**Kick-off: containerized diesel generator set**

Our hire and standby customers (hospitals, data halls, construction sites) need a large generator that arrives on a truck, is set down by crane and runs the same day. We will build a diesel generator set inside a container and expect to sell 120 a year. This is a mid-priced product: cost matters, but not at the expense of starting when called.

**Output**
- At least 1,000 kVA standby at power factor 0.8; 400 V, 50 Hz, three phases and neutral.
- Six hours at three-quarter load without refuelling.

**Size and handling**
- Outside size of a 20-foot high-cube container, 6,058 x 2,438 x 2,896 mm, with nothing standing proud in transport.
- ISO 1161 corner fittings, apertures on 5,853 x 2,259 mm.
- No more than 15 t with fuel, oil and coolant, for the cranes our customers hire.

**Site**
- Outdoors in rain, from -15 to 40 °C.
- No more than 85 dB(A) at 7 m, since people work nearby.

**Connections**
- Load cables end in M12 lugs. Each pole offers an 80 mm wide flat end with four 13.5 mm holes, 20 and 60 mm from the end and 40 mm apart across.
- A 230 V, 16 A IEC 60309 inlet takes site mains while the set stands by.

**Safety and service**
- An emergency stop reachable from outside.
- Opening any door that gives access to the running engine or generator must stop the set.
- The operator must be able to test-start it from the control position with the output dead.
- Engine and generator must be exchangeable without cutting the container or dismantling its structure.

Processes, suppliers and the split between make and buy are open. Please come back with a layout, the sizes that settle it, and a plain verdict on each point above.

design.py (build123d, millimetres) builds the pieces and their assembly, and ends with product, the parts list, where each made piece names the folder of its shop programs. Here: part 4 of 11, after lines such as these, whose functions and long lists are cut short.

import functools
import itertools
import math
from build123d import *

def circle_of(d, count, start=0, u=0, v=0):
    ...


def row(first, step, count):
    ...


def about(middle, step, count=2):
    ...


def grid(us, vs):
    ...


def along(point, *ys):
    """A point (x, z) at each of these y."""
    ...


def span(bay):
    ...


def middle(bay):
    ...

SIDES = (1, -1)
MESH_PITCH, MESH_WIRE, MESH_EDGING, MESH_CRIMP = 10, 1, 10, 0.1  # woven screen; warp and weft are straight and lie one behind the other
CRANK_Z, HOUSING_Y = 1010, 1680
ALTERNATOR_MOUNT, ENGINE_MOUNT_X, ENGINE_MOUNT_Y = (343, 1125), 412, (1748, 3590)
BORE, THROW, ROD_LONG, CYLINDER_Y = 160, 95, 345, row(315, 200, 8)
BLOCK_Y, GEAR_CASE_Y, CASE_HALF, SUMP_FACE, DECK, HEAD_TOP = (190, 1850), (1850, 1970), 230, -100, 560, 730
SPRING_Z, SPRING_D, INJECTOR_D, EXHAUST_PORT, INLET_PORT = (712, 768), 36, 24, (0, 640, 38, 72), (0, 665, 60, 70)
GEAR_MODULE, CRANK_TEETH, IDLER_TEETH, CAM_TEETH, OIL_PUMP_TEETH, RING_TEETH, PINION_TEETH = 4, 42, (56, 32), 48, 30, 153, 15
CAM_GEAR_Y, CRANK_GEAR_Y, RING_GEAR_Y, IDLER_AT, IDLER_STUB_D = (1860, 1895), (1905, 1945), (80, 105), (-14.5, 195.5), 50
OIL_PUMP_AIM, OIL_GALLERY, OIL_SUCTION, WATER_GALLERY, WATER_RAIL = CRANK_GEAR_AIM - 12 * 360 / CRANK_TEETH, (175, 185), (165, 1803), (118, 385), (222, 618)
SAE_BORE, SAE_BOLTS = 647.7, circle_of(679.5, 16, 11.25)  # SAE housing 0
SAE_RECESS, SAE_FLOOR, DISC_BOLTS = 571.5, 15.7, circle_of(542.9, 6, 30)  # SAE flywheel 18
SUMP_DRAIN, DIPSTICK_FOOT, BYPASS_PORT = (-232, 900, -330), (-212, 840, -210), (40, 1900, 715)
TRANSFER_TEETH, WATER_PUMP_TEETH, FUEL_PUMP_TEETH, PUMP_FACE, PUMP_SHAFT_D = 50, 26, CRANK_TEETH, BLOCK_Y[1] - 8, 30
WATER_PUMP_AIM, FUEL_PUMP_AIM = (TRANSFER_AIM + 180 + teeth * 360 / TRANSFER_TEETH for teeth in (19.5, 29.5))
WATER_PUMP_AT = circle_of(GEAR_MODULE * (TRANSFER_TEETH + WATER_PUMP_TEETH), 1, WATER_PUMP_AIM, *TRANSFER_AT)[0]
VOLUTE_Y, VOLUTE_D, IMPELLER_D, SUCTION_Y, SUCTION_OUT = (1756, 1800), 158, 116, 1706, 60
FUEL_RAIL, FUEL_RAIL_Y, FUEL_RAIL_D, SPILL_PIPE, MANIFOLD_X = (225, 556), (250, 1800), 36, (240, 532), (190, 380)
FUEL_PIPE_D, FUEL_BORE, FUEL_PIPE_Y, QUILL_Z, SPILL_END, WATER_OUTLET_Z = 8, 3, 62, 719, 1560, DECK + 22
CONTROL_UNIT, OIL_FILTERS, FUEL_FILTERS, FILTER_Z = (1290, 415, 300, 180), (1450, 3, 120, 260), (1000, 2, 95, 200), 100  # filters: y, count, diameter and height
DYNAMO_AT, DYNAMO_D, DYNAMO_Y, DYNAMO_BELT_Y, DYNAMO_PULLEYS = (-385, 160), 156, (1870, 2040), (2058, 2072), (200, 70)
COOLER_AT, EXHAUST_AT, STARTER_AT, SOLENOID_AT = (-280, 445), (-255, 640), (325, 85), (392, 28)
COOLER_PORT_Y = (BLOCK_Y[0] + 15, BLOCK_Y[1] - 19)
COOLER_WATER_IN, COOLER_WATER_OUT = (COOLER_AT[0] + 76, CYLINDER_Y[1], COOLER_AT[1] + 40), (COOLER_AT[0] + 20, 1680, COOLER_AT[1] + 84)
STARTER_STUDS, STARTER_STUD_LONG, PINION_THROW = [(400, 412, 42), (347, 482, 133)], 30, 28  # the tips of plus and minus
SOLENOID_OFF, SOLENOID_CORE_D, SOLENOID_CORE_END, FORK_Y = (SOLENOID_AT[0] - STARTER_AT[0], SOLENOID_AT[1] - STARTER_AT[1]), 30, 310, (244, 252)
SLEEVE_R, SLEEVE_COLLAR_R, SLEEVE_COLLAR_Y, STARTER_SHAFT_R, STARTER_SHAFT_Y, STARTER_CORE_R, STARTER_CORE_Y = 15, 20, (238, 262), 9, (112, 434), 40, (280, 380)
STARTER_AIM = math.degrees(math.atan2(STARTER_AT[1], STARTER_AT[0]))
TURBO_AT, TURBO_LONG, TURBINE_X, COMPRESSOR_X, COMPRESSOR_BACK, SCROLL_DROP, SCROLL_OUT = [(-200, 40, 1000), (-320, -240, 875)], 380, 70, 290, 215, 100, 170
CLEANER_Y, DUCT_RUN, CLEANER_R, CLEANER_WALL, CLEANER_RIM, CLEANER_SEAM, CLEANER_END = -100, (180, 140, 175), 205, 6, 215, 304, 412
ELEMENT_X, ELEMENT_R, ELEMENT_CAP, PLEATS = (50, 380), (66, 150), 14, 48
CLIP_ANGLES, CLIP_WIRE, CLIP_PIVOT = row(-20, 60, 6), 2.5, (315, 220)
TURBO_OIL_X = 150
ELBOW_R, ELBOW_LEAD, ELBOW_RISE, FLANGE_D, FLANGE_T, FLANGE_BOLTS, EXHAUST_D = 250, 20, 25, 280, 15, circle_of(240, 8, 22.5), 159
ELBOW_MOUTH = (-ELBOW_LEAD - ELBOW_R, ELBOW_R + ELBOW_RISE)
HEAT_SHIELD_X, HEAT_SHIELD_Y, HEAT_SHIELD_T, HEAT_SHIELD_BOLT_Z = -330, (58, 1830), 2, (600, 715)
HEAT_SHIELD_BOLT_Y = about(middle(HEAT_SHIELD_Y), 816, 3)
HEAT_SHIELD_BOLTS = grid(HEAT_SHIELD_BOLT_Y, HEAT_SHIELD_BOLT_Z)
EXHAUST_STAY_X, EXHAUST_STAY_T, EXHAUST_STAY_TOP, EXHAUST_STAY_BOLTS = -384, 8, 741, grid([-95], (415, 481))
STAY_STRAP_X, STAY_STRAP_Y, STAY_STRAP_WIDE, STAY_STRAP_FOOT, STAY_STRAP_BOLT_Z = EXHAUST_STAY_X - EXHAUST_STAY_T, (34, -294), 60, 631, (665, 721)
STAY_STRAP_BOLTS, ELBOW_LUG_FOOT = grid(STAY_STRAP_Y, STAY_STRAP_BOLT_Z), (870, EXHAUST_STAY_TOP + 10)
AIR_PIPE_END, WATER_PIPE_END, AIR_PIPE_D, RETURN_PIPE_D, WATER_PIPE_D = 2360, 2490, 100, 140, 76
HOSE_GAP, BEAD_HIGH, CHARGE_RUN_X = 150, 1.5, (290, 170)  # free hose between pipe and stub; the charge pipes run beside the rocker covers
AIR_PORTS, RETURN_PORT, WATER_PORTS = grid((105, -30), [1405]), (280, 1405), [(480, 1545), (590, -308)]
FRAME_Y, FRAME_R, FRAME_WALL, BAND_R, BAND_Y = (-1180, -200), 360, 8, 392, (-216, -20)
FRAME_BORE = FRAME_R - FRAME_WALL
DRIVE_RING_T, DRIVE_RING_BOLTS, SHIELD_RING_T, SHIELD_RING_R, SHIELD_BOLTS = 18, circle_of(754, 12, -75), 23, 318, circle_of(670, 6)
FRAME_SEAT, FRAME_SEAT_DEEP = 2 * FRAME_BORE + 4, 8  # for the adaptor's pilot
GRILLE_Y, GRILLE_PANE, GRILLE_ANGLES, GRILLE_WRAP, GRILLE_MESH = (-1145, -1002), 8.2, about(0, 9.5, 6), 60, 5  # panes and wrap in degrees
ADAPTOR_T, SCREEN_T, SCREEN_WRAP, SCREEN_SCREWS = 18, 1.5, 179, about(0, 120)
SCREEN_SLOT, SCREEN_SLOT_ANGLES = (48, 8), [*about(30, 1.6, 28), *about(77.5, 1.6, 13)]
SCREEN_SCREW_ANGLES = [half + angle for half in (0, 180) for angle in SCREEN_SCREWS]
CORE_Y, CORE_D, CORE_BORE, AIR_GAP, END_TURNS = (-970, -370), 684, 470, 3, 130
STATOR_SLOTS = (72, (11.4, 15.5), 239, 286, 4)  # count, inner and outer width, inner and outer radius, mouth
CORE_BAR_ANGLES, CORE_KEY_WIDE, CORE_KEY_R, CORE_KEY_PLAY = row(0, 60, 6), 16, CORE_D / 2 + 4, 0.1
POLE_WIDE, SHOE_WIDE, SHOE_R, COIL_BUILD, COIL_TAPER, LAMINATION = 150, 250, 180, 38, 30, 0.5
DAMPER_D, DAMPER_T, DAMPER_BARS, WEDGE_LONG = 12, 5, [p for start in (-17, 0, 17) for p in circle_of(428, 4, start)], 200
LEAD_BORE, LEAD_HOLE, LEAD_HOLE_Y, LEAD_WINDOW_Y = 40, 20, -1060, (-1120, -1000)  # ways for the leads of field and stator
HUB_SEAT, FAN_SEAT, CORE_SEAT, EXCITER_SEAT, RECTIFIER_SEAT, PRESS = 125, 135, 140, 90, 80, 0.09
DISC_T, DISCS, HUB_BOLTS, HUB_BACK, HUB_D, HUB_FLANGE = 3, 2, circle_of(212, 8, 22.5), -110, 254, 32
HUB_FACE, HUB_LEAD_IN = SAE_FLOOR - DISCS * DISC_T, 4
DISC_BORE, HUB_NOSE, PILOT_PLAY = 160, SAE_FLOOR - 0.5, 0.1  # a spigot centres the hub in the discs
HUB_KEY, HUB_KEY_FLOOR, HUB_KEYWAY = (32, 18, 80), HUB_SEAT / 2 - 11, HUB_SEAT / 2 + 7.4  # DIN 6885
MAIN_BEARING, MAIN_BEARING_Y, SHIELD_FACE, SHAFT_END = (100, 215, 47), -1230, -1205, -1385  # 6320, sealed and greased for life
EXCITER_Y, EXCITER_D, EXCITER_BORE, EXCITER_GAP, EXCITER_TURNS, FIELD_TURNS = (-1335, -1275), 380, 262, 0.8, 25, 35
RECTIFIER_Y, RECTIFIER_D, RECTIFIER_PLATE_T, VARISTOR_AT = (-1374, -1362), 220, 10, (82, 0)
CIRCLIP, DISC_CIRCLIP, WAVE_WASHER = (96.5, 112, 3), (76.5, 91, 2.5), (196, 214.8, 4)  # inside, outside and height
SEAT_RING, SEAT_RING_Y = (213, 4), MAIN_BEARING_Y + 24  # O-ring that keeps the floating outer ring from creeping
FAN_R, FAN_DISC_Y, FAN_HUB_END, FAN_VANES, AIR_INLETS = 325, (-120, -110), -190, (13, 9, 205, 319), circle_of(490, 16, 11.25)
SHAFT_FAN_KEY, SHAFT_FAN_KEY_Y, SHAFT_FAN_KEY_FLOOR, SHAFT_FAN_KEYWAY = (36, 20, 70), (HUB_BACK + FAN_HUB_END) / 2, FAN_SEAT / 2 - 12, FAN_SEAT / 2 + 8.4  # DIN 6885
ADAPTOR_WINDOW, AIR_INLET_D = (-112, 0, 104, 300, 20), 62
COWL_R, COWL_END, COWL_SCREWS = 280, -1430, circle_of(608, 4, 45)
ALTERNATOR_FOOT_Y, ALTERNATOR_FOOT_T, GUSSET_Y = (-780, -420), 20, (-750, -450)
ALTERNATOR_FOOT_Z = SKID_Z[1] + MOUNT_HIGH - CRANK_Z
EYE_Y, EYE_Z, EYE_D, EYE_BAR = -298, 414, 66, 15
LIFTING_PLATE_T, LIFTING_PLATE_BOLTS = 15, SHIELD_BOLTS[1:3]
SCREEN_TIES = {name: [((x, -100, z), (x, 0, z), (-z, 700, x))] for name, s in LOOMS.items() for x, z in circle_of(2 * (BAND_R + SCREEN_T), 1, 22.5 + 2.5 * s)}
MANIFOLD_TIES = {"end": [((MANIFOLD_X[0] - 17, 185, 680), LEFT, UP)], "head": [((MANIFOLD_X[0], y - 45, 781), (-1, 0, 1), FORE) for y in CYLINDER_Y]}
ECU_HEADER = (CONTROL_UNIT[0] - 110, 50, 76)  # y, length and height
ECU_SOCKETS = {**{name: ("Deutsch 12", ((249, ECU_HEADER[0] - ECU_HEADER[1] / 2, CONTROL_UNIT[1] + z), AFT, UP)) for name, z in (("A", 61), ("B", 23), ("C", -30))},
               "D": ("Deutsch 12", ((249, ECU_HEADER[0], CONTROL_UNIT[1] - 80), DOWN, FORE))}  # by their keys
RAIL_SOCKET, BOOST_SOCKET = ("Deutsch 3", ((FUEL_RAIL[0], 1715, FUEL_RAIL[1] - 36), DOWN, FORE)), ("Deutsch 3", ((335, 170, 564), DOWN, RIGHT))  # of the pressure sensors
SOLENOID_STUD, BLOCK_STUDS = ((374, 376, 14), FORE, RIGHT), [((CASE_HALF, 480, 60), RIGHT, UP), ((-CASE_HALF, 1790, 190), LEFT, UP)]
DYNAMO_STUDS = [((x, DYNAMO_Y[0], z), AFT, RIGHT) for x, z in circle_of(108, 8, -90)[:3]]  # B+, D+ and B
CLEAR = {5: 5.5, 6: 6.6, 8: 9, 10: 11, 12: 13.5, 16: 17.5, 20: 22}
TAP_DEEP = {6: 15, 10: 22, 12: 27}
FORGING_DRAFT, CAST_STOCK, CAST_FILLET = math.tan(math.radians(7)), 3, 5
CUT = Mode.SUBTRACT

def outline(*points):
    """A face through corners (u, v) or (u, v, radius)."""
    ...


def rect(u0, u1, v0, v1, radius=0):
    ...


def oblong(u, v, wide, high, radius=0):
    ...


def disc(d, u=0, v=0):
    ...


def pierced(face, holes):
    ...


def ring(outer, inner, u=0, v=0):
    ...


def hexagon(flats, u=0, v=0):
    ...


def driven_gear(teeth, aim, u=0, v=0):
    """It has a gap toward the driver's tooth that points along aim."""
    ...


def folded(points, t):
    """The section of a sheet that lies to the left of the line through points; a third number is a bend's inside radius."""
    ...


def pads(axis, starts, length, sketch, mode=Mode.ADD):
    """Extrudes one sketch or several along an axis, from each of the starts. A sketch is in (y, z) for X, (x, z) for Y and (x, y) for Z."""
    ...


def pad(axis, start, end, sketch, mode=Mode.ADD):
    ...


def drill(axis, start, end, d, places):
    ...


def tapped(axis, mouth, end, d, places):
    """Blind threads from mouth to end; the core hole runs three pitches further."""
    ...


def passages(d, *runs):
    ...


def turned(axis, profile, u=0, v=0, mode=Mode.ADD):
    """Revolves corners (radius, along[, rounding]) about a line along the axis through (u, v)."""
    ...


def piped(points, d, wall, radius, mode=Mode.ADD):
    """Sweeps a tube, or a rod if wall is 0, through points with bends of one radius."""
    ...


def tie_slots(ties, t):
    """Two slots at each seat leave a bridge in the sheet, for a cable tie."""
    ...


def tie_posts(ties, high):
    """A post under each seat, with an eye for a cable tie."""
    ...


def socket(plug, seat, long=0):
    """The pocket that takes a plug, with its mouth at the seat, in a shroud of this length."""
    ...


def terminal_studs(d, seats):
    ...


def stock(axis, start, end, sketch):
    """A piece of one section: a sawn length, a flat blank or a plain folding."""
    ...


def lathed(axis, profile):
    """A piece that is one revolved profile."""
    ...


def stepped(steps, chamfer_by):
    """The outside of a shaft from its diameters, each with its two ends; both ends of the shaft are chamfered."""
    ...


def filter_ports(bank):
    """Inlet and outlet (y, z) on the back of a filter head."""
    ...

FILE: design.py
def make_charge_pipes():
    """One from each compressor, with a stay between them."""
    pipes, ((right, level), (left, _)) = [engine_pipe(charge_run(k), AIR_PIPE_D, 70) for k in (0, 1)], AIR_PORTS
    with BuildPart() as pair:
        pad("X", left + AIR_PIPE_D / 2 - 2, right - AIR_PIPE_D / 2 + 2, oblong(AIR_PIPE_END - 200, level, 80, 8))
        add(pipes)
    return pair.part


def make_inlet_manifold():
    """It stands off the heads on eight stubs, and holds the rail that gathers their coolant."""
    (x0, x1), (u, v), pipe = MANIFOLD_X, WATER_RAIL, engine_pipe(RETURN_RUN, RETURN_PIPE_D, 220)
    with BuildPart() as manifold:
        pad("Y", 215, 1820, outline((x0, 596), (250, 579, 20), (x1, 582, 20), (x1, 780, 25), (x0, 780, 15)))
        pad("Y", 150, 215, outline((x0 - 10, 596), (255, 580, 12), (275, 560, 12), (x1 + 4, 578, 12), (x1 + 4, 792, 12), (x0 - 10, 792, 12)))
        pad("X", x1, x1 + 16, [oblong(183, z, 62, 44, 6) for z in (604, 764)])
        pad("X", x1 + 16, x1 + 24, [hexagon(17, 196, z) for z in (600, 768)])
        pad("X", x1, x1 + 1.5, rect(310, 480, 632, 730, 3))
        pad("X", 150, x0 + 30, [oblong(y, 639, 84, 138, 14) for y in CYLINDER_Y])
        pad("Y", 230, 1805, outline((x0 + 10, 648), (254, 648), (254, 594), (x1 - 14, 596), (x1 - 14, 766), (x0 + 10, 766)), CUT)
        pad("Y", 215, 1820, outline((x0 - 14, 560), (250, 560), (250, 578), (x0 + 8, 582)), CUT)  # room for the fuel rail
        drill("Y", 230, 1820, 42, [WATER_RAIL])
        passages(12, *([(146, y, WATER_OUTLET_Z - 2), (u, y, v)] for y in CYLINDER_Y))
        drill("Z", 760, 790, RETURN_PIPE_D - 6, [(RETURN_PORT[0], 1650)])
        pads("Y", [y - INLET_PORT[2] / 2 for y in CYLINDER_Y], INLET_PORT[2], outline((150, 630), (x0 + 15, 650), (x0 + 15, 700), (150, 700)), CUT)
        add(pipe)  # from the charge cooler
        socket(*BOOST_SOCKET, 12)
        tie_posts(MANIFOLD_TIES, 12)
    return manifold.part


def make_exhaust_manifold():
    (x1, y1, z1), (x2, y2, z2) = ((x + TURBINE_X, y, z - 165) for x, y, z in TURBO_AT)
    with BuildPart() as manifold:
        pad("Y", y2 - 60, CYLINDER_Y[-1] + 60, disc(112, *EXHAUST_AT))
        pad("X", EXHAUST_AT[0], -180, [oblong(y, EXHAUST_AT[1], 96, 90, 20) for y in CYLINDER_Y])
        pad("Y", y1 - 50, y1 + 50, outline((-295, 650), (-215, 625), (x1 + 50, z1 - 50, 30), (x1 + 50, z1), (x1 - 50, z1), (-275, z1 - 50, 30)))
        pad("Z", EXHAUST_AT[1], z2, oblong(x2, y2, 90, 100, 15))
        pad("X", HEAT_SHIELD_X, EXHAUST_AT[0] - 42, [oblong(y, middle(HEAT_SHIELD_BOLT_Z), 28, span(HEAT_SHIELD_BOLT_Z) + 28, 14) for y in HEAT_SHIELD_BOLT_Y])
        tapped("X", HEAT_SHIELD_X, HEAT_SHIELD_X + TAP_DEEP[10], 10, HEAT_SHIELD_BOLTS)
        drill("Y", y2 - 45, CYLINDER_Y[-1] + 45, 92, [EXHAUST_AT])
        pad("X", EXHAUST_AT[0], -180, [oblong(y, *EXHAUST_PORT[1:]) for y in CYLINDER_Y], CUT)
        pad("Y", y1 - 38, y1 + 38, outline((-283, 650), (-225, 632), (x1 + 28, z1 - 50), (x1 + 28, z1), (x1 - 28, z1), (-263, z1 - 62)), CUT)
        pad("Z", EXHAUST_AT[1] + 10, z2, oblong(x2, y2, 68, 76, 8), CUT)
    return manifold.part


def make_oil_cooler():
    """The oil enters by the front foot and leaves by the rear one."""
    (x, z), (rear, front), way = COOLER_AT, COOLER_PORT_Y, (COOLER_AT[0] + 74, COOLER_AT[1])
    tubes = [(x, z), *circle_of(80, 6, 30, x, z)]
    with BuildPart() as cooler:
        turned("Y", [(0, -10), (100, -10, 55), (100, 122), (114, 122), (114, 145), (87, 145), (87, PUMP_FACE - 20, 40), (0, PUMP_FACE - 20)], x, z)
        pad("Y", 145, 153, [hexagon(14, *p) for p in circle_of(202, 6, 0, x, z)])
        pad("X", x + 40, -185, [rect(*ends, *about(z, 90)) for ends in ((BLOCK_Y[0], rear + 45), (front - 60, PUMP_FACE))])
        pads("Y", (40, 1720), 60, disc(150, x, z), CUT)
        pad("Y", 160, 1705, pierced(disc(124, x, z), [disc(32, *p) for p in tubes]), CUT)  # water space
        drill("Y", 100, 1720, 28, tubes)
        passages(14, *([(-185, port, z), *along(way, port, header)] for port, header in ((rear, 70), (front, 1750))))
        drill("X", x + 70, x + 100, 6, [(70, z)])  # feeds the turbochargers
        drill("X", x + 45, x + 90, 12, [COOLER_WATER_IN[1:]])
        drill("Z", z + 56, z + 90, 12, [COOLER_WATER_OUT[:2]])
    return cooler.part


def make_turbocharger():
    """Turbine and bearing housing; x runs from the turbine's outlet to the compressor's inlet."""
    with BuildPart() as turbo:
        turned("X", [(70, 0), (88, 0), (88, 22), (135, 28, 38), (135, 115, 38), (58, 122), (58, COMPRESSOR_BACK), (12.05, COMPRESSOR_BACK),
                     (12.05, 106), (125, 106, 30), (125, 38, 30), (76, 38, 14), (76, 84), (66, 84), (56, 50)])
        pad("Z", -165, -118, oblong(TURBINE_X, 0, 76, 96, 12))
        pad("Z", -165, -149, oblong(TURBINE_X, 0, 100, 136, 14))
        pad("Z", -149, -140, [hexagon(14, *p) for p in grid(about(TURBINE_X, 76), about(0, 114))])
        pad("Z", -165, -95, oblong(TURBINE_X, 0, 56, 76, 8), CUT)
        drill("Z", -58, 58, 8, [(TURBO_OIL_X, 0)])
    return turbo.part


def make_compressor_housing():
    with BuildPart() as housing:
        turned("X", [(0, COMPRESSOR_BACK), (60, COMPRESSOR_BACK), (64, 234), (128, 234), (128, 222), (140, 222), (140, 236), (165, 240, 22), (165, 336, 45), (75, 340), (75, TURBO_LONG), (0, TURBO_LONG)])
        pad("X", 224, 235, spokes(6, 8, 58, 132))
        pad("Y", 0, SCROLL_OUT, disc(AIR_PIPE_D + 4, COMPRESSOR_X, -SCROLL_DROP))
        turned("X", [(0, 0), (12.05, 0), (12.05, 248), (156, 248, 32), (156, 328, 38), (84, 328, 14), (84, 262), (74, 262), (54, 300), (66, TURBO_LONG), (0, TURBO_LONG)], mode=CUT)
        drill("Y", 75, SCROLL_OUT, 72, [(COMPRESSOR_X, -SCROLL_DROP)])
    return housing.part


def make_turbo_rotor():
    blades = [outline((52, 10), (52, 55), (84, 64.5), (103, 64.5), (103, 10)), outline((251, 10), (251, 72), (262, 72), (300, 52.5), (310, 52.5), (310, 10))]
    with BuildPart() as rotor:
        turned("X", [(0, 46), (16, 46), (22, 88), (66, 102), (66, 105.8), (12, 105.8), (12, 248.2), (73, 248.2), (73, 252), (22, 268), (14, 318), (0, 318)])
        add([Rot(angle, 0, 0) * Solid.extrude(Pos(0, 0, -1) * blade, (0, 0, 2)) for blade in blades for angle in row(0, 40, 9)])
    return rotor.part


def make_exhaust_elbow(k):
    """Lagged and taped. A lug on the pipe comes out through the lagging, for the strap of the stay."""
    (x, z), (x0, y0, z0) = ELBOW_MOUTH, TURBO_AT[k]
    run = [(0, 0, 0), (x, 0, 0), (x, 0, z - 5)]
    with BuildPart() as elbow:
        pad("X", STAY_STRAP_X - x0, EXHAUST_STAY_X - x0, rect(*about(STAY_STRAP_Y[k] - y0 + 10, STAY_STRAP_WIDE), ELBOW_LUG_FOOT[k] - z0, 0))
        piped(run, EXHAUST_D, 0, ELBOW_R, CUT)
        piped(run, 196, 24, ELBOW_R)
        extrude([Pos(-ELBOW_LEAD, 0, ELBOW_R) * Rot(0, angle, 0) * (Plane.YZ.offset(-4) * ring(202, 180, 0, -ELBOW_R)) for angle in row(9, 7, 11)], amount=8)
        pad("Z", z - FLANGE_T, z, Pos(x, 0) * exhaust_flange(146))
    return elbow.part


def exhaust_flange(bore):
    return pierced(disc(FLANGE_D), [disc(bore), *(disc(12, *p) for p in FLANGE_BOLTS)])


def make_air_cleaner():
    """The ribbed case, with its outlet and the rim that the clips hook behind."""
    r, bore, floor, rim = CLEANER_R, CLEANER_R - CLEANER_WALL, ELEMENT_X[0], CLEANER_SEAM - 10
    ribs = [p for x in row(70, 24, 9) for p in ((r, x), (r + 5, x), (r + 5, x + 4), (r, x + 4))]
    return lathed("X", [(ELEMENT_R[0], 0), (75, 0), (75, 40), (r, 40, 25), *ribs, (r, rim), (CLEANER_RIM, rim), (CLEANER_RIM, CLEANER_SEAM - 2), (CLEANER_RIM - 2, CLEANER_SEAM),
                        (bore, CLEANER_SEAM), (bore, floor + 10), (bore - 10, floor), (ELEMENT_R[0], floor)])


def make_cleaner_cover():
    """The air enters between its vanes, which carry the cup that presses the element onto its seat."""
    r, bore, seam, end, cup = CLEANER_R + 2, CLEANER_R - CLEANER_WALL, CLEANER_SEAM, CLEANER_END, ELEMENT_R[1] + 1
    (x, y), seat = CLIP_PIVOT, ELEMENT_X[1]
    lug = stock("Z", -7, 7, pierced(outline((seam + 3, bore + 4), (seam + 3, y + 4, 3), (x + 5, y + 4, 3), (x + 5, bore + 4)), [disc(CLIP_WIRE, x, y)]))
    with BuildPart() as cover:
        turned("X", [(bore - 4, seam - 12), (bore - 0.5, seam - 12), (bore - 0.5, seam), (CLEANER_RIM - 2, seam), (CLEANER_RIM, seam + 2), (CLEANER_RIM, 338), (r + 3, 341), (r + 3, 350),
                     (r, 353), (r, 398), (r + 4, 398), (r + 4, end), (bore + 3, end), (bore + 3, seam + 14), (bore - 4, seam + 6)])
        turned("X", [(0, seat), (cup, seat), (cup, seat - 10), (cup + 4, seat - 10), (cup + 4, seat + 3), (cup + 1, seat + 6), (0, seat + 6)])
        pad("X", seat - 8, end - 4, spokes(24, 3, cup + 2, r - 2))
        add([Rot(angle, 0, 0) * lug for angle in CLIP_ANGLES])
    return cover.part


def make_cleaner_element():
    """Pleated paper between two end caps; the air passes inward."""
    (x0, x1), (bore, r) = ELEMENT_X, ELEMENT_R
    pleats = [p for pair in zip(circle_of(2 * r - 6, PLEATS), circle_of(2 * r - 90, PLEATS, 180 / PLEATS)) for p in pair]
    with BuildPart() as element:
        pad("X", x0, x0 + ELEMENT_CAP, ring(2 * r, 2 * bore))
        pad("X", x0 + ELEMENT_CAP, x1 - ELEMENT_CAP, pierced(outline(*pleats), [disc(2 * r - 100)]))
        pad("X", x1 - ELEMENT_CAP, x1, disc(2 * r))
    return element.part


def make_cleaner_clip():
    """A wire toggle: the lever's loop pivots in a lug of the cover, and draws the claw behind the case's rim until it lies past centre."""
    (x, y), hook = CLIP_PIVOT, CLEANER_SEAM - 10 - CLIP_WIRE / 2
    with BuildPart() as clip:
        pad("Z", -11, 11, disc(CLIP_WIRE, x, y))
        pad("Z", -14.5, 14.5, disc(CLIP_WIRE + 0.5, x + 9, y + 1.5))
        piped([(x - 2, y + 0.5, 9), (x + 29, y + 0.5, 9), (x + 29, y + 0.5, -9), (x - 2, y + 0.5, -9)], CLIP_WIRE, 0, 6)
        for z in about(0, 25):
            piped([(x + 11, y + 1.5, z), (hook, y + 1.5, z), (hook, CLEANER_R + 2, z)], CLIP_WIRE, 0, 5)
    return clip.part


def make_air_duct():
    run, across, drop = DUCT_RUN
    with BuildPart() as duct:
        for d, mode in ((160, Mode.ADD), (136, CUT)):
            loft([Plane.YZ.offset(run * k / 4) * disc(d, across * f, -drop * f) for k, f in enumerate((0, 0.16, 0.5, 0.84, 1))], mode=mode)
    return duct.part


def make_cleaner_bracket():
    levels = [TURBO_AT[0][2] + DUCT_RUN[2], TURBO_AT[1][2] - DUCT_RUN[2]]
    with BuildPart() as bracket:
        pad("Y", 140, 150, outline((195, 562), (275, 550), (496, 590), (496, 1300), (400, 1300), (195, 790)))
        pad("X", 486, 496, outline((140, 590), (140, 1300), (20, 1300), (20, 640)))
        drill("X", 486, 496, 410, grid([CLEANER_Y], levels))
    return bracket.part


def make_starter():
    """With its solenoid, and a nut on each of its studs."""
    (x, z), (u, v) = STARTER_AT, SOLENOID_AT
    with BuildPart() as starter:
        turned("Y", [(0, BLOCK_Y[0]), (66, BLOCK_Y[0]), (66, 206), (50, 210), (54, 270), (60, 274), (60, 380), (62, 380), (62, 425, 6), (50, 425), (50, 442, 12), (0, 442)], x, z)
        turned("Y", [(0, 205), (30, 205, 10), (40, 255), (40, 268), (36, 268), (36, 350), (39, 350), (39, 360), (32, 360), (32, 376, 4), (0, 376)], u, v)
        pad("Y", 210, 266, outline((x, z - 40), (u - 12, v - 26), (u + 14, v + 24), (x + 20, z + 38)))  # case of the shift lever
        pad("Y", 280, 432, [disc(12, *p) for p in circle_of(124, 3, 0, x, z)])
        pad("Y", 364, 370, outline((u - 10, v + 5), (u + 4, v + 22), (x + 52, z + 8), (x + 40, z - 10)))  # strap from the solenoid to the motor
        for p, y, q in STARTER_STUDS:
            turned("Y", [(0, y - 90), (13, y - 90), (13, y - STARTER_STUD_LONG), (6, y - STARTER_STUD_LONG), (6, y), (0, y)], p, q)
            pad("Y", y - 24, y - 13, hexagon(19, p, q))
        terminal_studs(5, [SOLENOID_STUD])
        for r, ends in ((SLEEVE_R, (BLOCK_Y[0], FORK_Y[0])), (SLEEVE_COLLAR_R, (SLEEVE_COLLAR_Y[0] - PINION_THROW, SLEEVE_COLLAR_Y[1])),
                        (STARTER_SHAFT_R, (FORK_Y[1], STARTER_SHAFT_Y[1] + 0.2)), (STARTER_CORE_R + 0.5, (STARTER_CORE_Y[0] - 10.2, STARTER_SHAFT_Y[1] - 16))):
            drill("Y", *ends, 2 * r + 0.2, [STARTER_AT])
        add(Pos(x, 0, z) * shift_fork((FORK_Y[0] - PINION_THROW, FORK_Y[1]), 0.2), mode=CUT)
    return starter.part


def shift_fork(ends, play=0):
    """The solenoid's core, with the arm and eye that reach round the pinion's sleeve."""
    reach, aim = math.hypot(*SOLENOID_OFF), math.degrees(math.atan2(*SOLENOID_OFF[::-1]))
    with BuildPart() as fork:
        pad("Y", ends[0], SOLENOID_CORE_END, disc(SOLENOID_CORE_D + play, *SOLENOID_OFF))
        pad("Y", *ends, [Rot(0, 0, aim) * oblong(reach / 2, 0, reach, 14 + play), disc(2 * SLEEVE_COLLAR_R + 6 + play)])
    return fork.part


def make_starter_plunger():
    with BuildPart() as plunger:
        add(shift_fork(FORK_Y))
        drill("Y", *FORK_Y, 2 * SLEEVE_R + 0.2, [(0, 0)])
    return plunger.part


def starter_splines(play=0):
    return [disc(2 * STARTER_SHAFT_R + play), *(Rot(0, 0, angle) * oblong(0, 0, 22 + play, 5 + play) for angle in row(0, 60, 3))]


def make_starter_armature():
    """Splined shaft, core and commutator."""
    (front, back), r = STARTER_CORE_Y, STARTER_CORE_R
    with BuildPart() as armature:
        pad("Y", *STARTER_SHAFT_Y, disc(2 * STARTER_SHAFT_R))
        pad("Y", STARTER_SHAFT_Y[0], FORK_Y[1], starter_splines())
        turned("Y", [(0, front - 10), (14, front - 10), (14, front), (r, front, 8), (r, back, 8), (24, back), (24, back + 34), (0, back + 34)])
    return armature.part


def make_starter_pinion():
    """The solenoid throws it along the armature's splines into the ring gear."""
    front = RING_GEAR_Y[1] + 4
    with BuildPart() as pinion:
        pad("Y", front, front + 28, driven_gear(PINION_TEETH, STARTER_AIM))
        pad("Y", front + 28, BLOCK_Y[0] - 8, disc(52))  # freewheel
        pad("Y", front, SLEEVE_COLLAR_Y[1], disc(2 * SLEEVE_R))
        pad("Y", *SLEEVE_COLLAR_Y, disc(2 * SLEEVE_COLLAR_R))
        pad("Y", *about(middle(FORK_Y), span(FORK_Y) + 0.2), ring(3 * SLEEVE_COLLAR_R, 2 * SLEEVE_R), CUT)  # groove for the shift fork
        pad("Y", front, SLEEVE_COLLAR_Y[1], starter_splines(0.1), CUT)
    return pinion.part


def make_charging_alternator():
    (y0, y1), r = DYNAMO_Y, DYNAMO_D / 2
    with BuildPart() as dynamo:
        turned("Y", [(0, y0), (r, y0, 15), (r, y1, 15), (0, y1)])
        pad("Y", y0 + 20, GEAR_CASE_Y[1] - 10, rect(r - 15, -290 - DYNAMO_AT[0], -30, 30))
        turned("Y", [(0, y0 + 12), (10.05, y0 + 12), (10.05, y0 + 44.8), (50.5, y0 + 44.8), (50.5, y1 - 34.8), (10.05, y1 - 34.8), (10.05, y1), (0, y1)], mode=CUT)
        drill("Y", y0, y1, 14, circle_of(76, 8))
        terminal_studs(6, DYNAMO_STUDS)
    return dynamo.part


def make_charging_rotor():
    (y0, y1), (a, b), r = DYNAMO_Y, about(middle(DYNAMO_BELT_Y), span(DYNAMO_BELT_Y) + 2), DYNAMO_PULLEYS[1] / 2
    return lathed("Y", [(0, y0 + 14), (10, y0 + 14), (10, y0 + 45), (50, y0 + 45), (50, y1 - 35), (10, y1 - 35), (10, y1 + 3), (66, y1 + 3), (66, y1 + 9), (r + 6, y1 + 9),
                        (r + 6, a), (r, a), (r, b), (r + 6, b), (r + 6, b + 4), (0, b + 4)])


def make_charging_belt():
    return belt(zip(((0, 0), DYNAMO_AT), DYNAMO_PULLEYS), DYNAMO_BELT_Y, 5)


def make_water_pump():
    """It draws from the radiator's bottom pipe, and delivers through its elbow into the block's gallery."""
    (x, z), (y0, y1), r, y = WATER_PUMP_AT, VOLUTE_Y, VOLUTE_D / 2, middle(VOLUTE_Y) - 8
    elbow = [(x - 30, y, z + 45), (225, y, 285), (225, y, WATER_GALLERY[1]), (150, y, WATER_GALLERY[1])]
    pipe = engine_pipe(BOTTOM_WATER_RUN, WATER_PIPE_D, 120)
    with BuildPart() as pump:
        turned("Y", [(0, SUCTION_Y - 46), (50, SUCTION_Y - 46, 10), (50, y0 - 8), (r, y0 - 8, 12), (r, y1 + 8, 12), (40, y1 + 8), (40, PUMP_FACE - 12), (66, PUMP_FACE - 12), (66, PUMP_FACE), (0, PUMP_FACE)], x, z)
        pad("X", x, x + SUCTION_OUT, disc(WATER_PIPE_D + 4, SUCTION_Y, z))
        piped(elbow, 40, 0, 45)
        piped(elbow, 32, 0, 45, CUT)
        turned("Y", [(0, SUCTION_Y - 38), (40, SUCTION_Y - 38), (40, y0), (r - 7, y0, 8), (r - 7, y1, 8), (PUMP_SHAFT_D / 2 + 0.05, y1), (PUMP_SHAFT_D / 2 + 0.05, PUMP_FACE), (0, PUMP_FACE)], x, z, CUT)
        drill("X", x, x + SUCTION_OUT, WATER_PIPE_D - 6, [(SUCTION_Y, z)])
        add(pipe)
    return pump.part


def make_water_pump_impeller():
    y0, y1 = VOLUTE_Y
    vane = outline((24, -2), (42, 6), (52, 24), (49, 26), (39, 9), (24, 2))
    with BuildPart() as impeller:
        pad("Y", y0 + 12, CRANK_GEAR_Y[0], disc(PUMP_SHAFT_D))
        pad("Y", y1 - 6, y1 - 0.2, disc(IMPELLER_D + 2))
        pad("Y", y0 + 1, y1 - 6, [Rot(0, 0, 360 * k / 7) * vane for k in range(7)])
        pad("Y", *CRANK_GEAR_Y, driven_gear(WATER_PUMP_TEETH, WATER_PUMP_AIM))
        pad("Y", CRANK_GEAR_Y[1], GEAR_CASE_Y[1] - 15.2, disc(PUMP_SHAFT_D))
        pad("Y", GEAR_CASE_Y[0] + 0.2, GEAR_CASE_Y[0] + 10, disc(PUMP_SHAFT_D + 24))
    return impeller.part


def make_thermostat_housing():
    (x, z), (_, outlet, level), pipe = WATER_RAIL, TOP_WATER_RUN[0], engine_pipe(TOP_WATER_RUN, WATER_PIPE_D, 120)
    with BuildPart() as housing:
        pad("Y", CYLINDER_Y[-1] + 98, 1960, rect(40, 148, 660, 770, 20))
        pad("Y", 1820, 1862, outline((x - 26, z - 26, 12), (x + 26, z - 26, 12), (x + 26, level + 26, 40), (100, level + 26), (100, level - 26), (x - 26, level - 26)))
        pad("Y", 1826, 1856, outline((x - 20, z - 20), (x + 20, z - 20), (x + 20, level + 20, 34), (100, level + 20), (100, level - 20), (x - 20, level - 20)), CUT)
        drill("Y", 1820, 1826, 38, [WATER_RAIL])
        turned("Y", [(0, 1826), (46, 1826), (46, 1856), (30, 1856), (30, 1860), (46, 1860), (46, 1950), (9, 1950), (9, 1876), (33, 1876), (33, 1872), (11, 1872), (11, 1840), (0, 1840)],
               94, level, CUT)  # room round the wax element and its open valve
        drill("X", 130, 148, WATER_PIPE_D - 8, [(outlet, level)])
        drill("X", BYPASS_PORT[0], BYPASS_PORT[0] + 15, 14, [BYPASS_PORT[1:]])
        add(pipe)  # to the radiator
    return housing.part


def make_engine_control_unit():
    """It times the injectors and holds 1,500 rpm."""
    y, z, wide, high = CONTROL_UNIT
    with BuildPart() as unit:
        pad("X", 200, 236, oblong(*CONTROL_UNIT, 14))
        pad("X", 236, 246, [oblong(y + 40, level, wide - 110, 4) for level in about(z, 18, 9)])
        pad("X", 236, 262, [oblong(ECU_HEADER[0], level, *ECU_HEADER[1:], 2) for level in about(z, 84)])
        for plug, seat in ECU_SOCKETS.values():
            socket(plug, seat)
    return unit.part


def make_filter_bank(bank, hosed):
    """Spin-on cans, each with a room round its element and a bore within it. The head has its ports in the back, or on top if it takes hoses."""
    y, count, d, high = bank
    can, places = lathed("Z", [(0, 0), (d / 2, 0), (d / 2, -high, 15), (0, -high)]), grid([d / 2 + 22], about(y, d + 15, count))
    with BuildPart() as filters:
        pad("Z", FILTER_Z, FILTER_Z + 50, rect(0, d + 30, *about(y, count * (d + 15)), 10))
        add([Pos(*place, FILTER_Z) * can for place in places])
        pad("Z", FILTER_Z + 18 - high, FILTER_Z + 10, [ring(d - 4, d - 18, *p) for p in places], CUT)
        drill("Z", FILTER_Z + 18 - high, FILTER_Z + 34, 30, places)
        for x, (at, z) in zip((28, d / 2 + 22), filter_ports(bank)):
            drill("Y", *about(y, count * (d + 15) - 20), 18, [(x, z)])
            passages(14, [(x, at, z), (x, at, FILTER_Z + 50) if hosed else (0, at, z)])
    return filters.part


def hose_bead(d, mouth, way):
    """Keeps a clipped hose from being blown off a pipe that runs on from its mouth along y, the way given."""
    (x, y, z), r = mouth, d / 2
    turned("Y", [(r + rise, y + way * back) for rise, back in ((-1, 1), (BEAD_HIGH, 6), (BEAD_HIGH, 9), (-1, 11))], x, z)


def engine_pipe(points, d, radius):
    with BuildPart() as pipe:
        piped(points, d, 3, radius)
        hose_bead(d, points[-1], -1)
    return pipe.part


def charge_run(k):
    (u, y, z), (port, top), level = TURBO_AT[k], AIR_PORTS[k], TURBO_AT[0][2] - SCROLL_DROP
    x, aside, cross, rise = u + COMPRESSOR_X, CHARGE_RUN_X[k], (266, 344)[k], (900, 860)[k]
    step = [(x, 55, z - SCROLL_DROP), (x, 190, level)] if k else []
    return [(x, y + SCROLL_OUT, z - SCROLL_DROP), *step, (x, cross, level), (aside, cross + 54, level), (aside, rise, level), (aside, rise + 500, top), (port, rise + 820, top), (port, AIR_PIPE_END, top)]


# ---------------------------------------------------------------- plate work on the engine
def make_heat_shield():
    """Bolted to three pads of the exhaust manifold; the wide holes let the manifold grow as it warms."""
    x = HEAT_SHIELD_X
    with BuildPart() as shield:
        pad("Y", *HEAT_SHIELD_Y, folded([(x + 12, 562), (x, 578), (x, 738), (x + 12, 745)], HEAT_SHIELD_T))
        drill("X", x - HEAT_SHIELD_T, x, 13, HEAT_SHIELD_BOLTS)
    return shield.part

def make_exhaust_stay():
    """It stands on the flywheel housing's bracket, and takes the weight of both elbows off the turbines."""
    back, top = STAY_STRAP_Y[1] - STAY_STRAP_WIDE / 2, EXHAUST_STAY_TOP
    with BuildPart() as stay:
        pad("X", STAY_STRAP_X, EXHAUST_STAY_X, outline((76, top, 4), (76, 644, 20), (-54, 420, 20), (-54, 333, 4), (-136, 333, 4), (-136, 440, 20), (back, STAY_STRAP_FOOT, 4), (back, top, 4)))
        drill("X", STAY_STRAP_X, EXHAUST_STAY_X, CLEAR[12], EXHAUST_STAY_BOLTS + STAY_STRAP_BOLTS)
        pad("X", STAY_STRAP_X, EXHAUST_STAY_X, [disc(20, 5, 574), disc(10, -95, 355)], CUT)
    return stay.part


def stay_strap(y, back_top, front_top):
    """Bolted to the stay, then welded to its elbow's lug where it lies, so that it holds the pipe without strain."""
    (back, front), faces = about(y, STAY_STRAP_WIDE), (STAY_STRAP_X - EXHAUST_STAY_T, STAY_STRAP_X)
    with BuildPart() as strap:
        pad("X", *faces, outline((back, STAY_STRAP_FOOT, 3), (front, STAY_STRAP_FOOT, 3), (front, front_top, 3), (back, back_top, 3)))
        drill("X", *faces, CLEAR[12], grid([y], STAY_STRAP_BOLT_Z))
    return strap.part


def make_long_stay_strap():
    return stay_strap(STAY_STRAP_Y[0], 943, 943)


def make_short_stay_strap():
    return stay_strap(STAY_STRAP_Y[1], 802, 775)


# ---------------------------------------------------------------- alternator
def make_stator_frame():
    """With a window for the leads, and six broad panes that let air onto the rear end turns."""
    with BuildPart() as frame:
        pad("Y", *FRAME_Y, ring(2 * FRAME_R, 2 * FRAME_BORE))
        drill("Y", FRAME_Y[1] - FRAME_SEAT_DEEP, FRAME_Y[1], FRAME_SEAT, [(0, 0)])
        revolve(Rot(0, -120, 0) * rect(FRAME_BORE - 5, FRAME_R + 5, *LEAD_WINDOW_Y), Axis.Y, 60, mode=CUT)
        revolve([Rot(0, angle - GRILLE_PANE / 2, 0) * rect(FRAME_BORE - 5, FRAME_R + 5, *GRILLE_Y) for angle in GRILLE_ANGLES], Axis.Y, GRILLE_PANE, mode=CUT)
    return frame.part


def make_grille_mesh():
    """A finger-proof wire screen in a flat edging, curved to the bore and tacked in behind the panes."""
    ends, inner, start = about(middle(GRILLE_Y), span(GRILLE_Y) + 2 * MESH_EDGING), FRAME_BORE - 3 * MESH_WIRE, Rot(0, -GRILLE_WRAP / 2, 0)
    step, edging = (math.degrees(arc / FRAME_BORE) for arc in (GRILLE_MESH, MESH_EDGING))
    warp, weft = about(middle((inner, FRAME_BORE)), MESH_WIRE + MESH_CRIMP)
    with BuildPart() as mesh:
        revolve(start * rect(inner, FRAME_BORE, *ends), Axis.Y, GRILLE_WRAP)
        revolve(start * Rot(0, edging, 0) * rect(inner - 1, FRAME_R, *GRILLE_Y), Axis.Y, GRILLE_WRAP - 2 * edging, mode=CUT)
        hoops = about(middle(GRILLE_Y), GRILLE_MESH, int(span(GRILLE_Y) / GRILLE_MESH))
        revolve([start * Rot(0, edging / 2, 0) * oblong(warp, y, MESH_WIRE, MESH_WIRE) for y in hoops], Axis.Y, GRILLE_WRAP - edging)
        pad("Y", *ends, [Rot(0, 0, angle) * oblong(weft, 0, MESH_WIRE, MESH_WIRE) for angle in about(0, step, int((GRILLE_WRAP - 2 * edging) / step))])
    return mesh.part


def make_drive_ring():
    return stock("Y", FRAME_Y[1] - DRIVE_RING_T, FRAME_Y[1], pierced(disc(2 * BAND_R), [disc(2 * FRAME_R), *(disc(CLEAR[10], *p) for p in DRIVE_RING_BOLTS)]))


def make_shield_ring():
    return stock("Y", FRAME_Y[0], FRAME_Y[0] + SHIELD_RING_T, pierced(disc(2 * FRAME_BORE), [disc(2 * SHIELD_RING_R), *(disc(12, *p) for p in SHIELD_BOLTS)]))


def core_keyway():
    """Its corners (x, z)."""
    (low, high), mouth, floor = about(0, CORE_KEY_WIDE), CORE_D / 2 - 5, CORE_KEY_R + 0.5
    return [(mouth, low), (floor, low), (floor, high), (mouth, high)]


def make_core_bar():
    """Flat bar 40 x 12, bored and keywayed with the frame after welding."""
    back = math.sqrt(FRAME_BORE ** 2 - 20 ** 2)
    with BuildPart() as bar:
        pad("Y", CORE_Y[0] - 20, CORE_Y[1] + 20, rect(back - 12, back, -20, 20))
        drill("Y", CORE_Y[0], CORE_Y[1] + 20, CORE_D - PRESS, [(0, 0)])
        pad("Y", CORE_Y[0] - 20, CORE_Y[1] + 20, outline(*core_keyway()), CUT)
    return bar.part


def make_alternator_foot():
    hole = disc(CLEAR[16], 0, ALTERNATOR_MOUNT[1] - HOUSING_Y)
    return stock("Z", 0, ALTERNATOR_FOOT_T, pierced(rect(-58, 58, *ALTERNATOR_FOOT_Y, 10), [hole]))


def make_foot_gusset():
    sole = ALTERNATOR_FOOT_Z + ALTERNATOR_FOOT_T
    with BuildPart() as gusset:
        pad("Y", -7.5, 7.5, outline((290, sole), (392, sole), (368, -50), (330, -50), (205, -270)))
        drill("Y", -7.5, 7.5, 2 * FRAME_R, [(0, 0)])
    return gusset.part


def make_lifting_eye():
    """A forged ring on a round foot, which is ground to the barrel and welded on."""
    neck = EYE_Z - EYE_D / 2 + EYE_BAR - 3
    with BuildPart() as eye:
        with Locations(Pos(0, 0, EYE_Z) * Rot(90, 0, 0)):
            Torus((EYE_D - EYE_BAR) / 2, EYE_BAR / 2)
        turned("Z", [(0, FRAME_BORE), (22, FRAME_BORE), (22, neck - 14, 3), (14, neck - 8, 6), (11, neck), (0, neck)])
        drill("Y", -EYE_D, EYE_D, 2 * FRAME_R, [(0, 0)])
    return eye.part


def make_lifting_plate():
    """The second eye, under the end shield's two upper bolts: the alternator hangs level between the two."""
    x, z = LIFTING_PLATE_BOLTS[0]
    with BuildPart() as plate:
        pad("Y", SHIELD_FACE - LIFTING_PLATE_T, SHIELD_FACE, outline((-x - 30, z - 50), (x + 30, z - 50), (x + 30, z + 15, 20), (0, EYE_Z + 55, 50), (-x - 30, z + 15, 20)))
        pad("Y", SHIELD_FACE - LIFTING_PLATE_T, SHIELD_FACE, [disc(2 * COWL_R + 74), rect(-2 * x, 2 * x, 0, z - 25), disc(30, 0, EYE_Z)], CUT)
        drill("Y", SHIELD_FACE - LIFTING_PLATE_T, SHIELD_FACE, CLEAR[12], LIFTING_PLATE_BOLTS)
    return plate.part


def spokes(count, wide, inner, outer, radius=0):
    return [Rot(0, 0, 360 * k / count) * rect(inner, outer, -wide / 2, wide / 2, radius) for k in range(count)]


def slot_rooms(count, widths, r0, r1):
    near, far = (wide / 2 for wide in widths)
    return [Rot(0, 0, angle) * outline((r0, -near), (r1, -far), (r1, far), (r0, near)) for angle in row(0, 360 / count, count)]


def slotted_core(ends, outer, bore, slots, gap_d, keys=()):
    """Half-closed slots, which open on the air gap: the tips of the teeth hold the winding in."""
    count, _, r0, r1, mouth = slots
    reach = (gap_d / 2 - 1, r0) if gap_d == bore else (r1, gap_d / 2 + 1)
    with BuildPart() as core:
        pad("Y", *ends, [ring(outer, bore), *keys])
        pad("Y", *ends, slot_rooms(*slots[:4]) + spokes(count, mouth, *reach), CUT)
    return core.part


def slot_winding(ends, overhang, slots, inner, outer):
    with BuildPart() as winding:
        for y, way in zip(ends, (-1, 1)):
            near, far, r = y + way * overhang / 5, y + way * overhang, overhang / 5
            turned("Y", [(inner, near), (outer, near), (outer, far, r), (inner, far, r)])
        pad("Y", ends[0] - overhang / 5, ends[1] + overhang / 5, slot_rooms(*slots[:4]))  # with the liners and closing strips of aramid paper
    return winding.part


def make_stator_core():
    """Each lamination has six noses, which key it to the core bars. At 400 V a pole has 0.105 Wb: 1.65 T in the teeth, 1.6 T in the yoke."""
    noses = [Rot(0, 0, -angle) * rect(CORE_D / 2 - 5, CORE_KEY_R, *about(0, CORE_KEY_WIDE - CORE_KEY_PLAY)) for angle in CORE_BAR_ANGLES]
    return slotted_core(CORE_Y, CORE_D, CORE_BORE, STATOR_SLOTS, CORE_BORE, noses)


def make_stator_winding():
    """Three phases in star, four paths, four conductors a slot, two-thirds pitch."""
    return slot_winding(CORE_Y, END_TURNS, STATOR_SLOTS, STATOR_SLOTS[2] - 1, 312)


def circlip_groove(clip, face, way):
    """DIN 471: its diameter and its two flanks."""
    return clip[0], face, face + way * (clip[2] + 0.15)


def rotor_shaft_outside():
    bearing, shoulder, collar = MAIN_BEARING[0] + 0.02, MAIN_BEARING_Y + MAIN_BEARING[2], CORE_Y[0] - 30
    first, second = circlip_groove(CIRCLIP, MAIN_BEARING_Y, -1), circlip_groove(DISC_CIRCLIP, RECTIFIER_Y[0], -1)
    return stepped([(HUB_SEAT + PRESS, 5, HUB_BACK), (FAN_SEAT + PRESS, HUB_BACK, FAN_HUB_END), (CORE_SEAT - 1, FAN_HUB_END, CORE_Y[1]), (CORE_SEAT + PRESS, CORE_Y[1], CORE_Y[0]),
                    (160, CORE_Y[0], collar), (120, collar, shoulder), (bearing, shoulder, MAIN_BEARING_Y), first, (MAIN_BEARING[0] - 0.5, first[2], EXCITER_Y[1]),
                    (EXCITER_SEAT + PRESS, EXCITER_Y[1], RECTIFIER_Y[1]), (RECTIFIER_SEAT + PRESS, *RECTIFIER_Y[::-1]), second, (RECTIFIER_SEAT - 0.5, second[2], SHAFT_END)], 2)


def keyway(key, y):
    return oblong(0, y, key[0], key[2], key[0] / 2)


def rotor_keys():
    """Each key with its middle and its floor."""
    return [(HUB_KEY, HUB_BACK / 2, HUB_KEY_FLOOR), (SHAFT_FAN_KEY, SHAFT_FAN_KEY_Y, SHAFT_FAN_KEY_FLOOR)]


def make_rotor_shaft():
    outside = rotor_shaft_outside()
    with BuildPart() as shaft:
        turned("Y", [(0, outside[0][1]), *outside, (0, SHAFT_END)])
        for key, y, floor in rotor_keys():
            pad("Z", floor, CORE_SEAT, keyway(key, y), CUT)
        drill("Y", SHAFT_END, LEAD_HOLE_Y + LEAD_HOLE, LEAD_BORE, [(0, 0)])
        drill("Z", 0, CORE_SEAT, LEAD_HOLE, [(0, LEAD_HOLE_Y)])
    return shaft.part


def make_key(wide, high, long):
    return stock("Z", 0, high, oblong(0, 0, wide, long, wide / 2))


def poles(ends, wide, tip, bore):
    pad("Y", *ends, spokes(4, wide, 0, SHOE_R) + spokes(4, SHOE_WIDE, SHOE_R, tip + 1))
    pad("Y", *ends, ring(2 * tip, bore), Mode.INTERSECT)
    drill("Y", *ends, DAMPER_D + 0.2, DAMPER_BARS)


def make_rotor_core():
    with BuildPart() as core:
        poles(CORE_Y, POLE_WIDE, CORE_BORE / 2 - AIR_GAP, CORE_SEAT)
    return core.part


def make_damper_plate():
    """Joins the damper bars of all four poles into a cage."""
    with BuildPart() as plate:
        poles(about(0, DAMPER_T), POLE_WIDE - 8, CORE_BORE / 2 - AIR_GAP - 2, 164)
    return plate.part


def make_damper_bar():
    return stock("Y", *about(middle(CORE_Y), span(CORE_Y) + 4 * DAMPER_T), disc(DAMPER_D))


def make_coil_wedge():
    """Lies under the tips of two pole shoes, and keeps their coils from spreading."""
    flank = POLE_WIDE / 2 + COIL_BUILD
    half = [(flank, SHOE_R), (flank + 10, SHOE_R), (flank + 10, flank + 36)]
    return stock("Z", *about(0, WEDGE_LONG), outline((flank, flank + 18), *half, *((v, u) for u, v in half[::-1]), (flank + 18, flank)))


def make_pole_coil():
    """Its layers step back toward the shaft, to clear the next pole's."""
    eye = (POLE_WIDE, span(CORE_Y) + 16)
    turns = pierced(oblong(0, 0, eye[0] + 2 * COIL_BUILD, eye[1] + 2 * COIL_BUILD, COIL_BUILD + 8), [oblong(0, 0, *eye, 8)])
    with BuildPart() as coil:
        pad("Z", POLE_WIDE / 2 + COIL_BUILD + 2 - COIL_TAPER, SHOE_R, turns)
        chamfer(coil.faces().sort_by(Axis.Z)[0].outer_wire().edges(), COIL_TAPER)
    return coil.part


def spigot(bore, face, tip):
    """The corners of a pilot for this bore, from its root to its chamfered tip."""
    r = (bore - PILOT_PLAY) / 2
    return [(r, face), (r, tip - 0.5), (r - 0.5, tip)]


def coupling_hub_outside():
    return [(88, HUB_BACK), (90, HUB_BACK + 2), (90, HUB_FACE - HUB_FLANGE, 5), (HUB_D / 2, HUB_FACE - HUB_FLANGE), (HUB_D / 2, HUB_FACE - 1), (HUB_D / 2 - 1, HUB_FACE),
            *spigot(DISC_BORE, HUB_FACE, HUB_NOSE)]


def make_coupling_hub():
    bore = HUB_SEAT / 2
    with BuildPart() as hub:
        turned("Y", [(bore, HUB_BACK + HUB_LEAD_IN), (bore + HUB_LEAD_IN, HUB_BACK), *coupling_hub_outside(), (bore, HUB_NOSE)])
        pad("Y", HUB_BACK, HUB_NOSE, rect(*about(0, HUB_KEY[0]), 0, HUB_KEYWAY), CUT)
        drill("Y", HUB_FACE - HUB_FLANGE, HUB_FACE, 20, HUB_BOLTS)
    return hub.part


def make_coupling_disc():
    """SAE disc 18."""
    return stock("Y", 0, DISC_T, pierced(disc(SAE_RECESS - 0.1), [disc(DISC_BORE), *(disc(17, *p) for p in DISC_BOLTS), *(disc(20.5, *p) for p in HUB_BOLTS)]))


def fan_vanes():
    extrude([Plane.XZ.offset(-FAN_DISC_Y[0]) * vane for vane in spokes(*FAN_VANES, 3)], amount=62, taper=1.5)
    fillet(edges(Select.LAST).filter_by_position(Axis.Y, *about(FAN_DISC_Y[0], 1)), CAST_FILLET)


def make_shaft_fan():
    """Aluminium loses its press fit when hot: a key drives it, and the coupling hub keeps it on its shoulder."""
    back, front = FAN_DISC_Y
    with BuildPart() as fan:
        turned("Y", [(FAN_SEAT / 2, front), (FAN_R, front), (FAN_R, back), (95, back, 10), (92, FAN_HUB_END), (FAN_SEAT / 2, FAN_HUB_END)])
        fan_vanes()
        pad("Y", FAN_HUB_END, front, rect(*about(0, SHAFT_FAN_KEY[0]), 0, SHAFT_FAN_KEYWAY), CUT)
    return fan.part


def adaptor_outside():
    nose, pilot, back = SAE_BORE / 2 - 0.05, FRAME_SEAT / 2 - 0.1, FRAME_Y[1]
    return [(308, 6), (nose - 1, 6), (nose, 5), (nose, 0), (372, 0), (372, -36), (BAND_R, -48), (BAND_R, back), (pilot, back), (pilot, back - 6), (335, back - 6)]


def adaptor_inside():
    """The seat of the bolt heads is turned into a cast ledge."""
    back, ledge = FRAME_Y[1], -ADAPTOR_T - CAST_STOCK
    return [(335, back + 12), (358, back + 32, 10), (374, back + 36, 6), (374, -56, 10), (360, -44, 10), (360, ledge, CAST_FILLET), (354, ledge), (354, -ADAPTOR_T), (308, -ADAPTOR_T)]


def adaptor_windows():
    return [Rot(0, angle, 0) * Solid.extrude(Plane.YZ.offset(300) * oblong(*ADAPTOR_WINDOW), (120, 0, 0)) for angle in row(30, 60, 6)]


def make_adaptor():
    """SAE adaptor 0, with six windows for the cooling air."""
    with BuildPart() as adaptor:
        turned("Y", adaptor_outside() + adaptor_inside())
        add(adaptor_windows(), mode=CUT)
        drill("Y", -ADAPTOR_T, 0, CLEAR[12], SAE_BOLTS)
        tapped("Y", FRAME_Y[1], FRAME_Y[1] + TAP_DEEP[10], 10, DRIVE_RING_BOLTS)
        radial_cuts(BAND_R, [(angle, disc(6, middle(BAND_Y))) for angle in SCREEN_SCREW_ANGLES])
    return adaptor.part


def radial_cuts(radius, cuts):
    """Cuts sketches (y, across) through a round wall, each at its angle from +x."""
    tools = [Rot(0, angle, 0) * Solid.extrude(Plane.YZ.offset(radius - 20) * sketch, (25, 0, 0)) for angle, sketch in cuts]
    add(tools, mode=CUT)


def outlet_screen(quarters, ties=None):
    slots = [(side * angle, oblong(y, 0, *SCREEN_SLOT)) for y in about(ADAPTOR_WINDOW[0], 52) for side, angle in grid(quarters, SCREEN_SLOT_ANGLES)]
    with BuildPart() as screen:
        revolve(Rot(0, -SCREEN_WRAP / 2, 0) * rect(BAND_R, BAND_R + SCREEN_T, *BAND_Y), Axis.Y, SCREEN_WRAP)
        radial_cuts(BAND_R, slots + [(angle, disc(CLEAR[6], middle(BAND_Y))) for angle in SCREEN_SCREWS])
        if ties:
            tie_slots(ties, SCREEN_T)
    return screen.part


def make_right_outlet_screen():
    """Its upper quarter is plain, and carries the rating plate and the engine's two looms."""
    return outlet_screen([1], SCREEN_TIES)


def make_left_outlet_screen():
    return outlet_screen(SIDES)


def make_rating_plate():
    with BuildPart() as plate:
        revolve(Rot(0, -57, 0) * rect(BAND_R + SCREEN_T, BAND_R + SCREEN_T + 0.5, *about(middle(BAND_Y), 130)), Axis.Y, 13)
    return plate.part


def end_shield_section():
    """Its corners, by the faces that they bound."""
    seat, face, pilot, floor = MAIN_BEARING[1] / 2 + 0.02, FRAME_Y[0], SHIELD_RING_R - 0.1, MAIN_BEARING_Y - WAVE_WASHER[2]
    return {"bearing seat": [(51, floor - 14), (51, floor - 4), (WAVE_WASHER[0] / 2 - 3, floor - 4), (WAVE_WASHER[0] / 2 - 3, floor), (seat, floor), (seat, face + 10)],
            "front": [(135, face + 10), (138, face - 9, 8), (295, face - 9, 8), (298, face + 8)],
            "rim": [(pilot, face + 8), (pilot, face), (FRAME_R, face), (FRAME_R, SHIELD_FACE)],
            "cup": [(208, SHIELD_FACE, CAST_FILLET), (204, EXCITER_Y[0])],
            "exciter seat": [(EXCITER_D / 2, EXCITER_Y[0]), (EXCITER_D / 2, EXCITER_Y[1])],
            "back": [(184, EXCITER_Y[1]), (182, SHIELD_FACE, 8), (138, SHIELD_FACE, 8), (135, floor - 14)]}


def seat_groove():
    (bore, cord), (a, b) = SEAT_RING, about(SEAT_RING_Y, 5.4)
    return [(bore / 2, a), (bore / 2 + cord, a), (bore / 2 + cord, b), (bore / 2, b)]
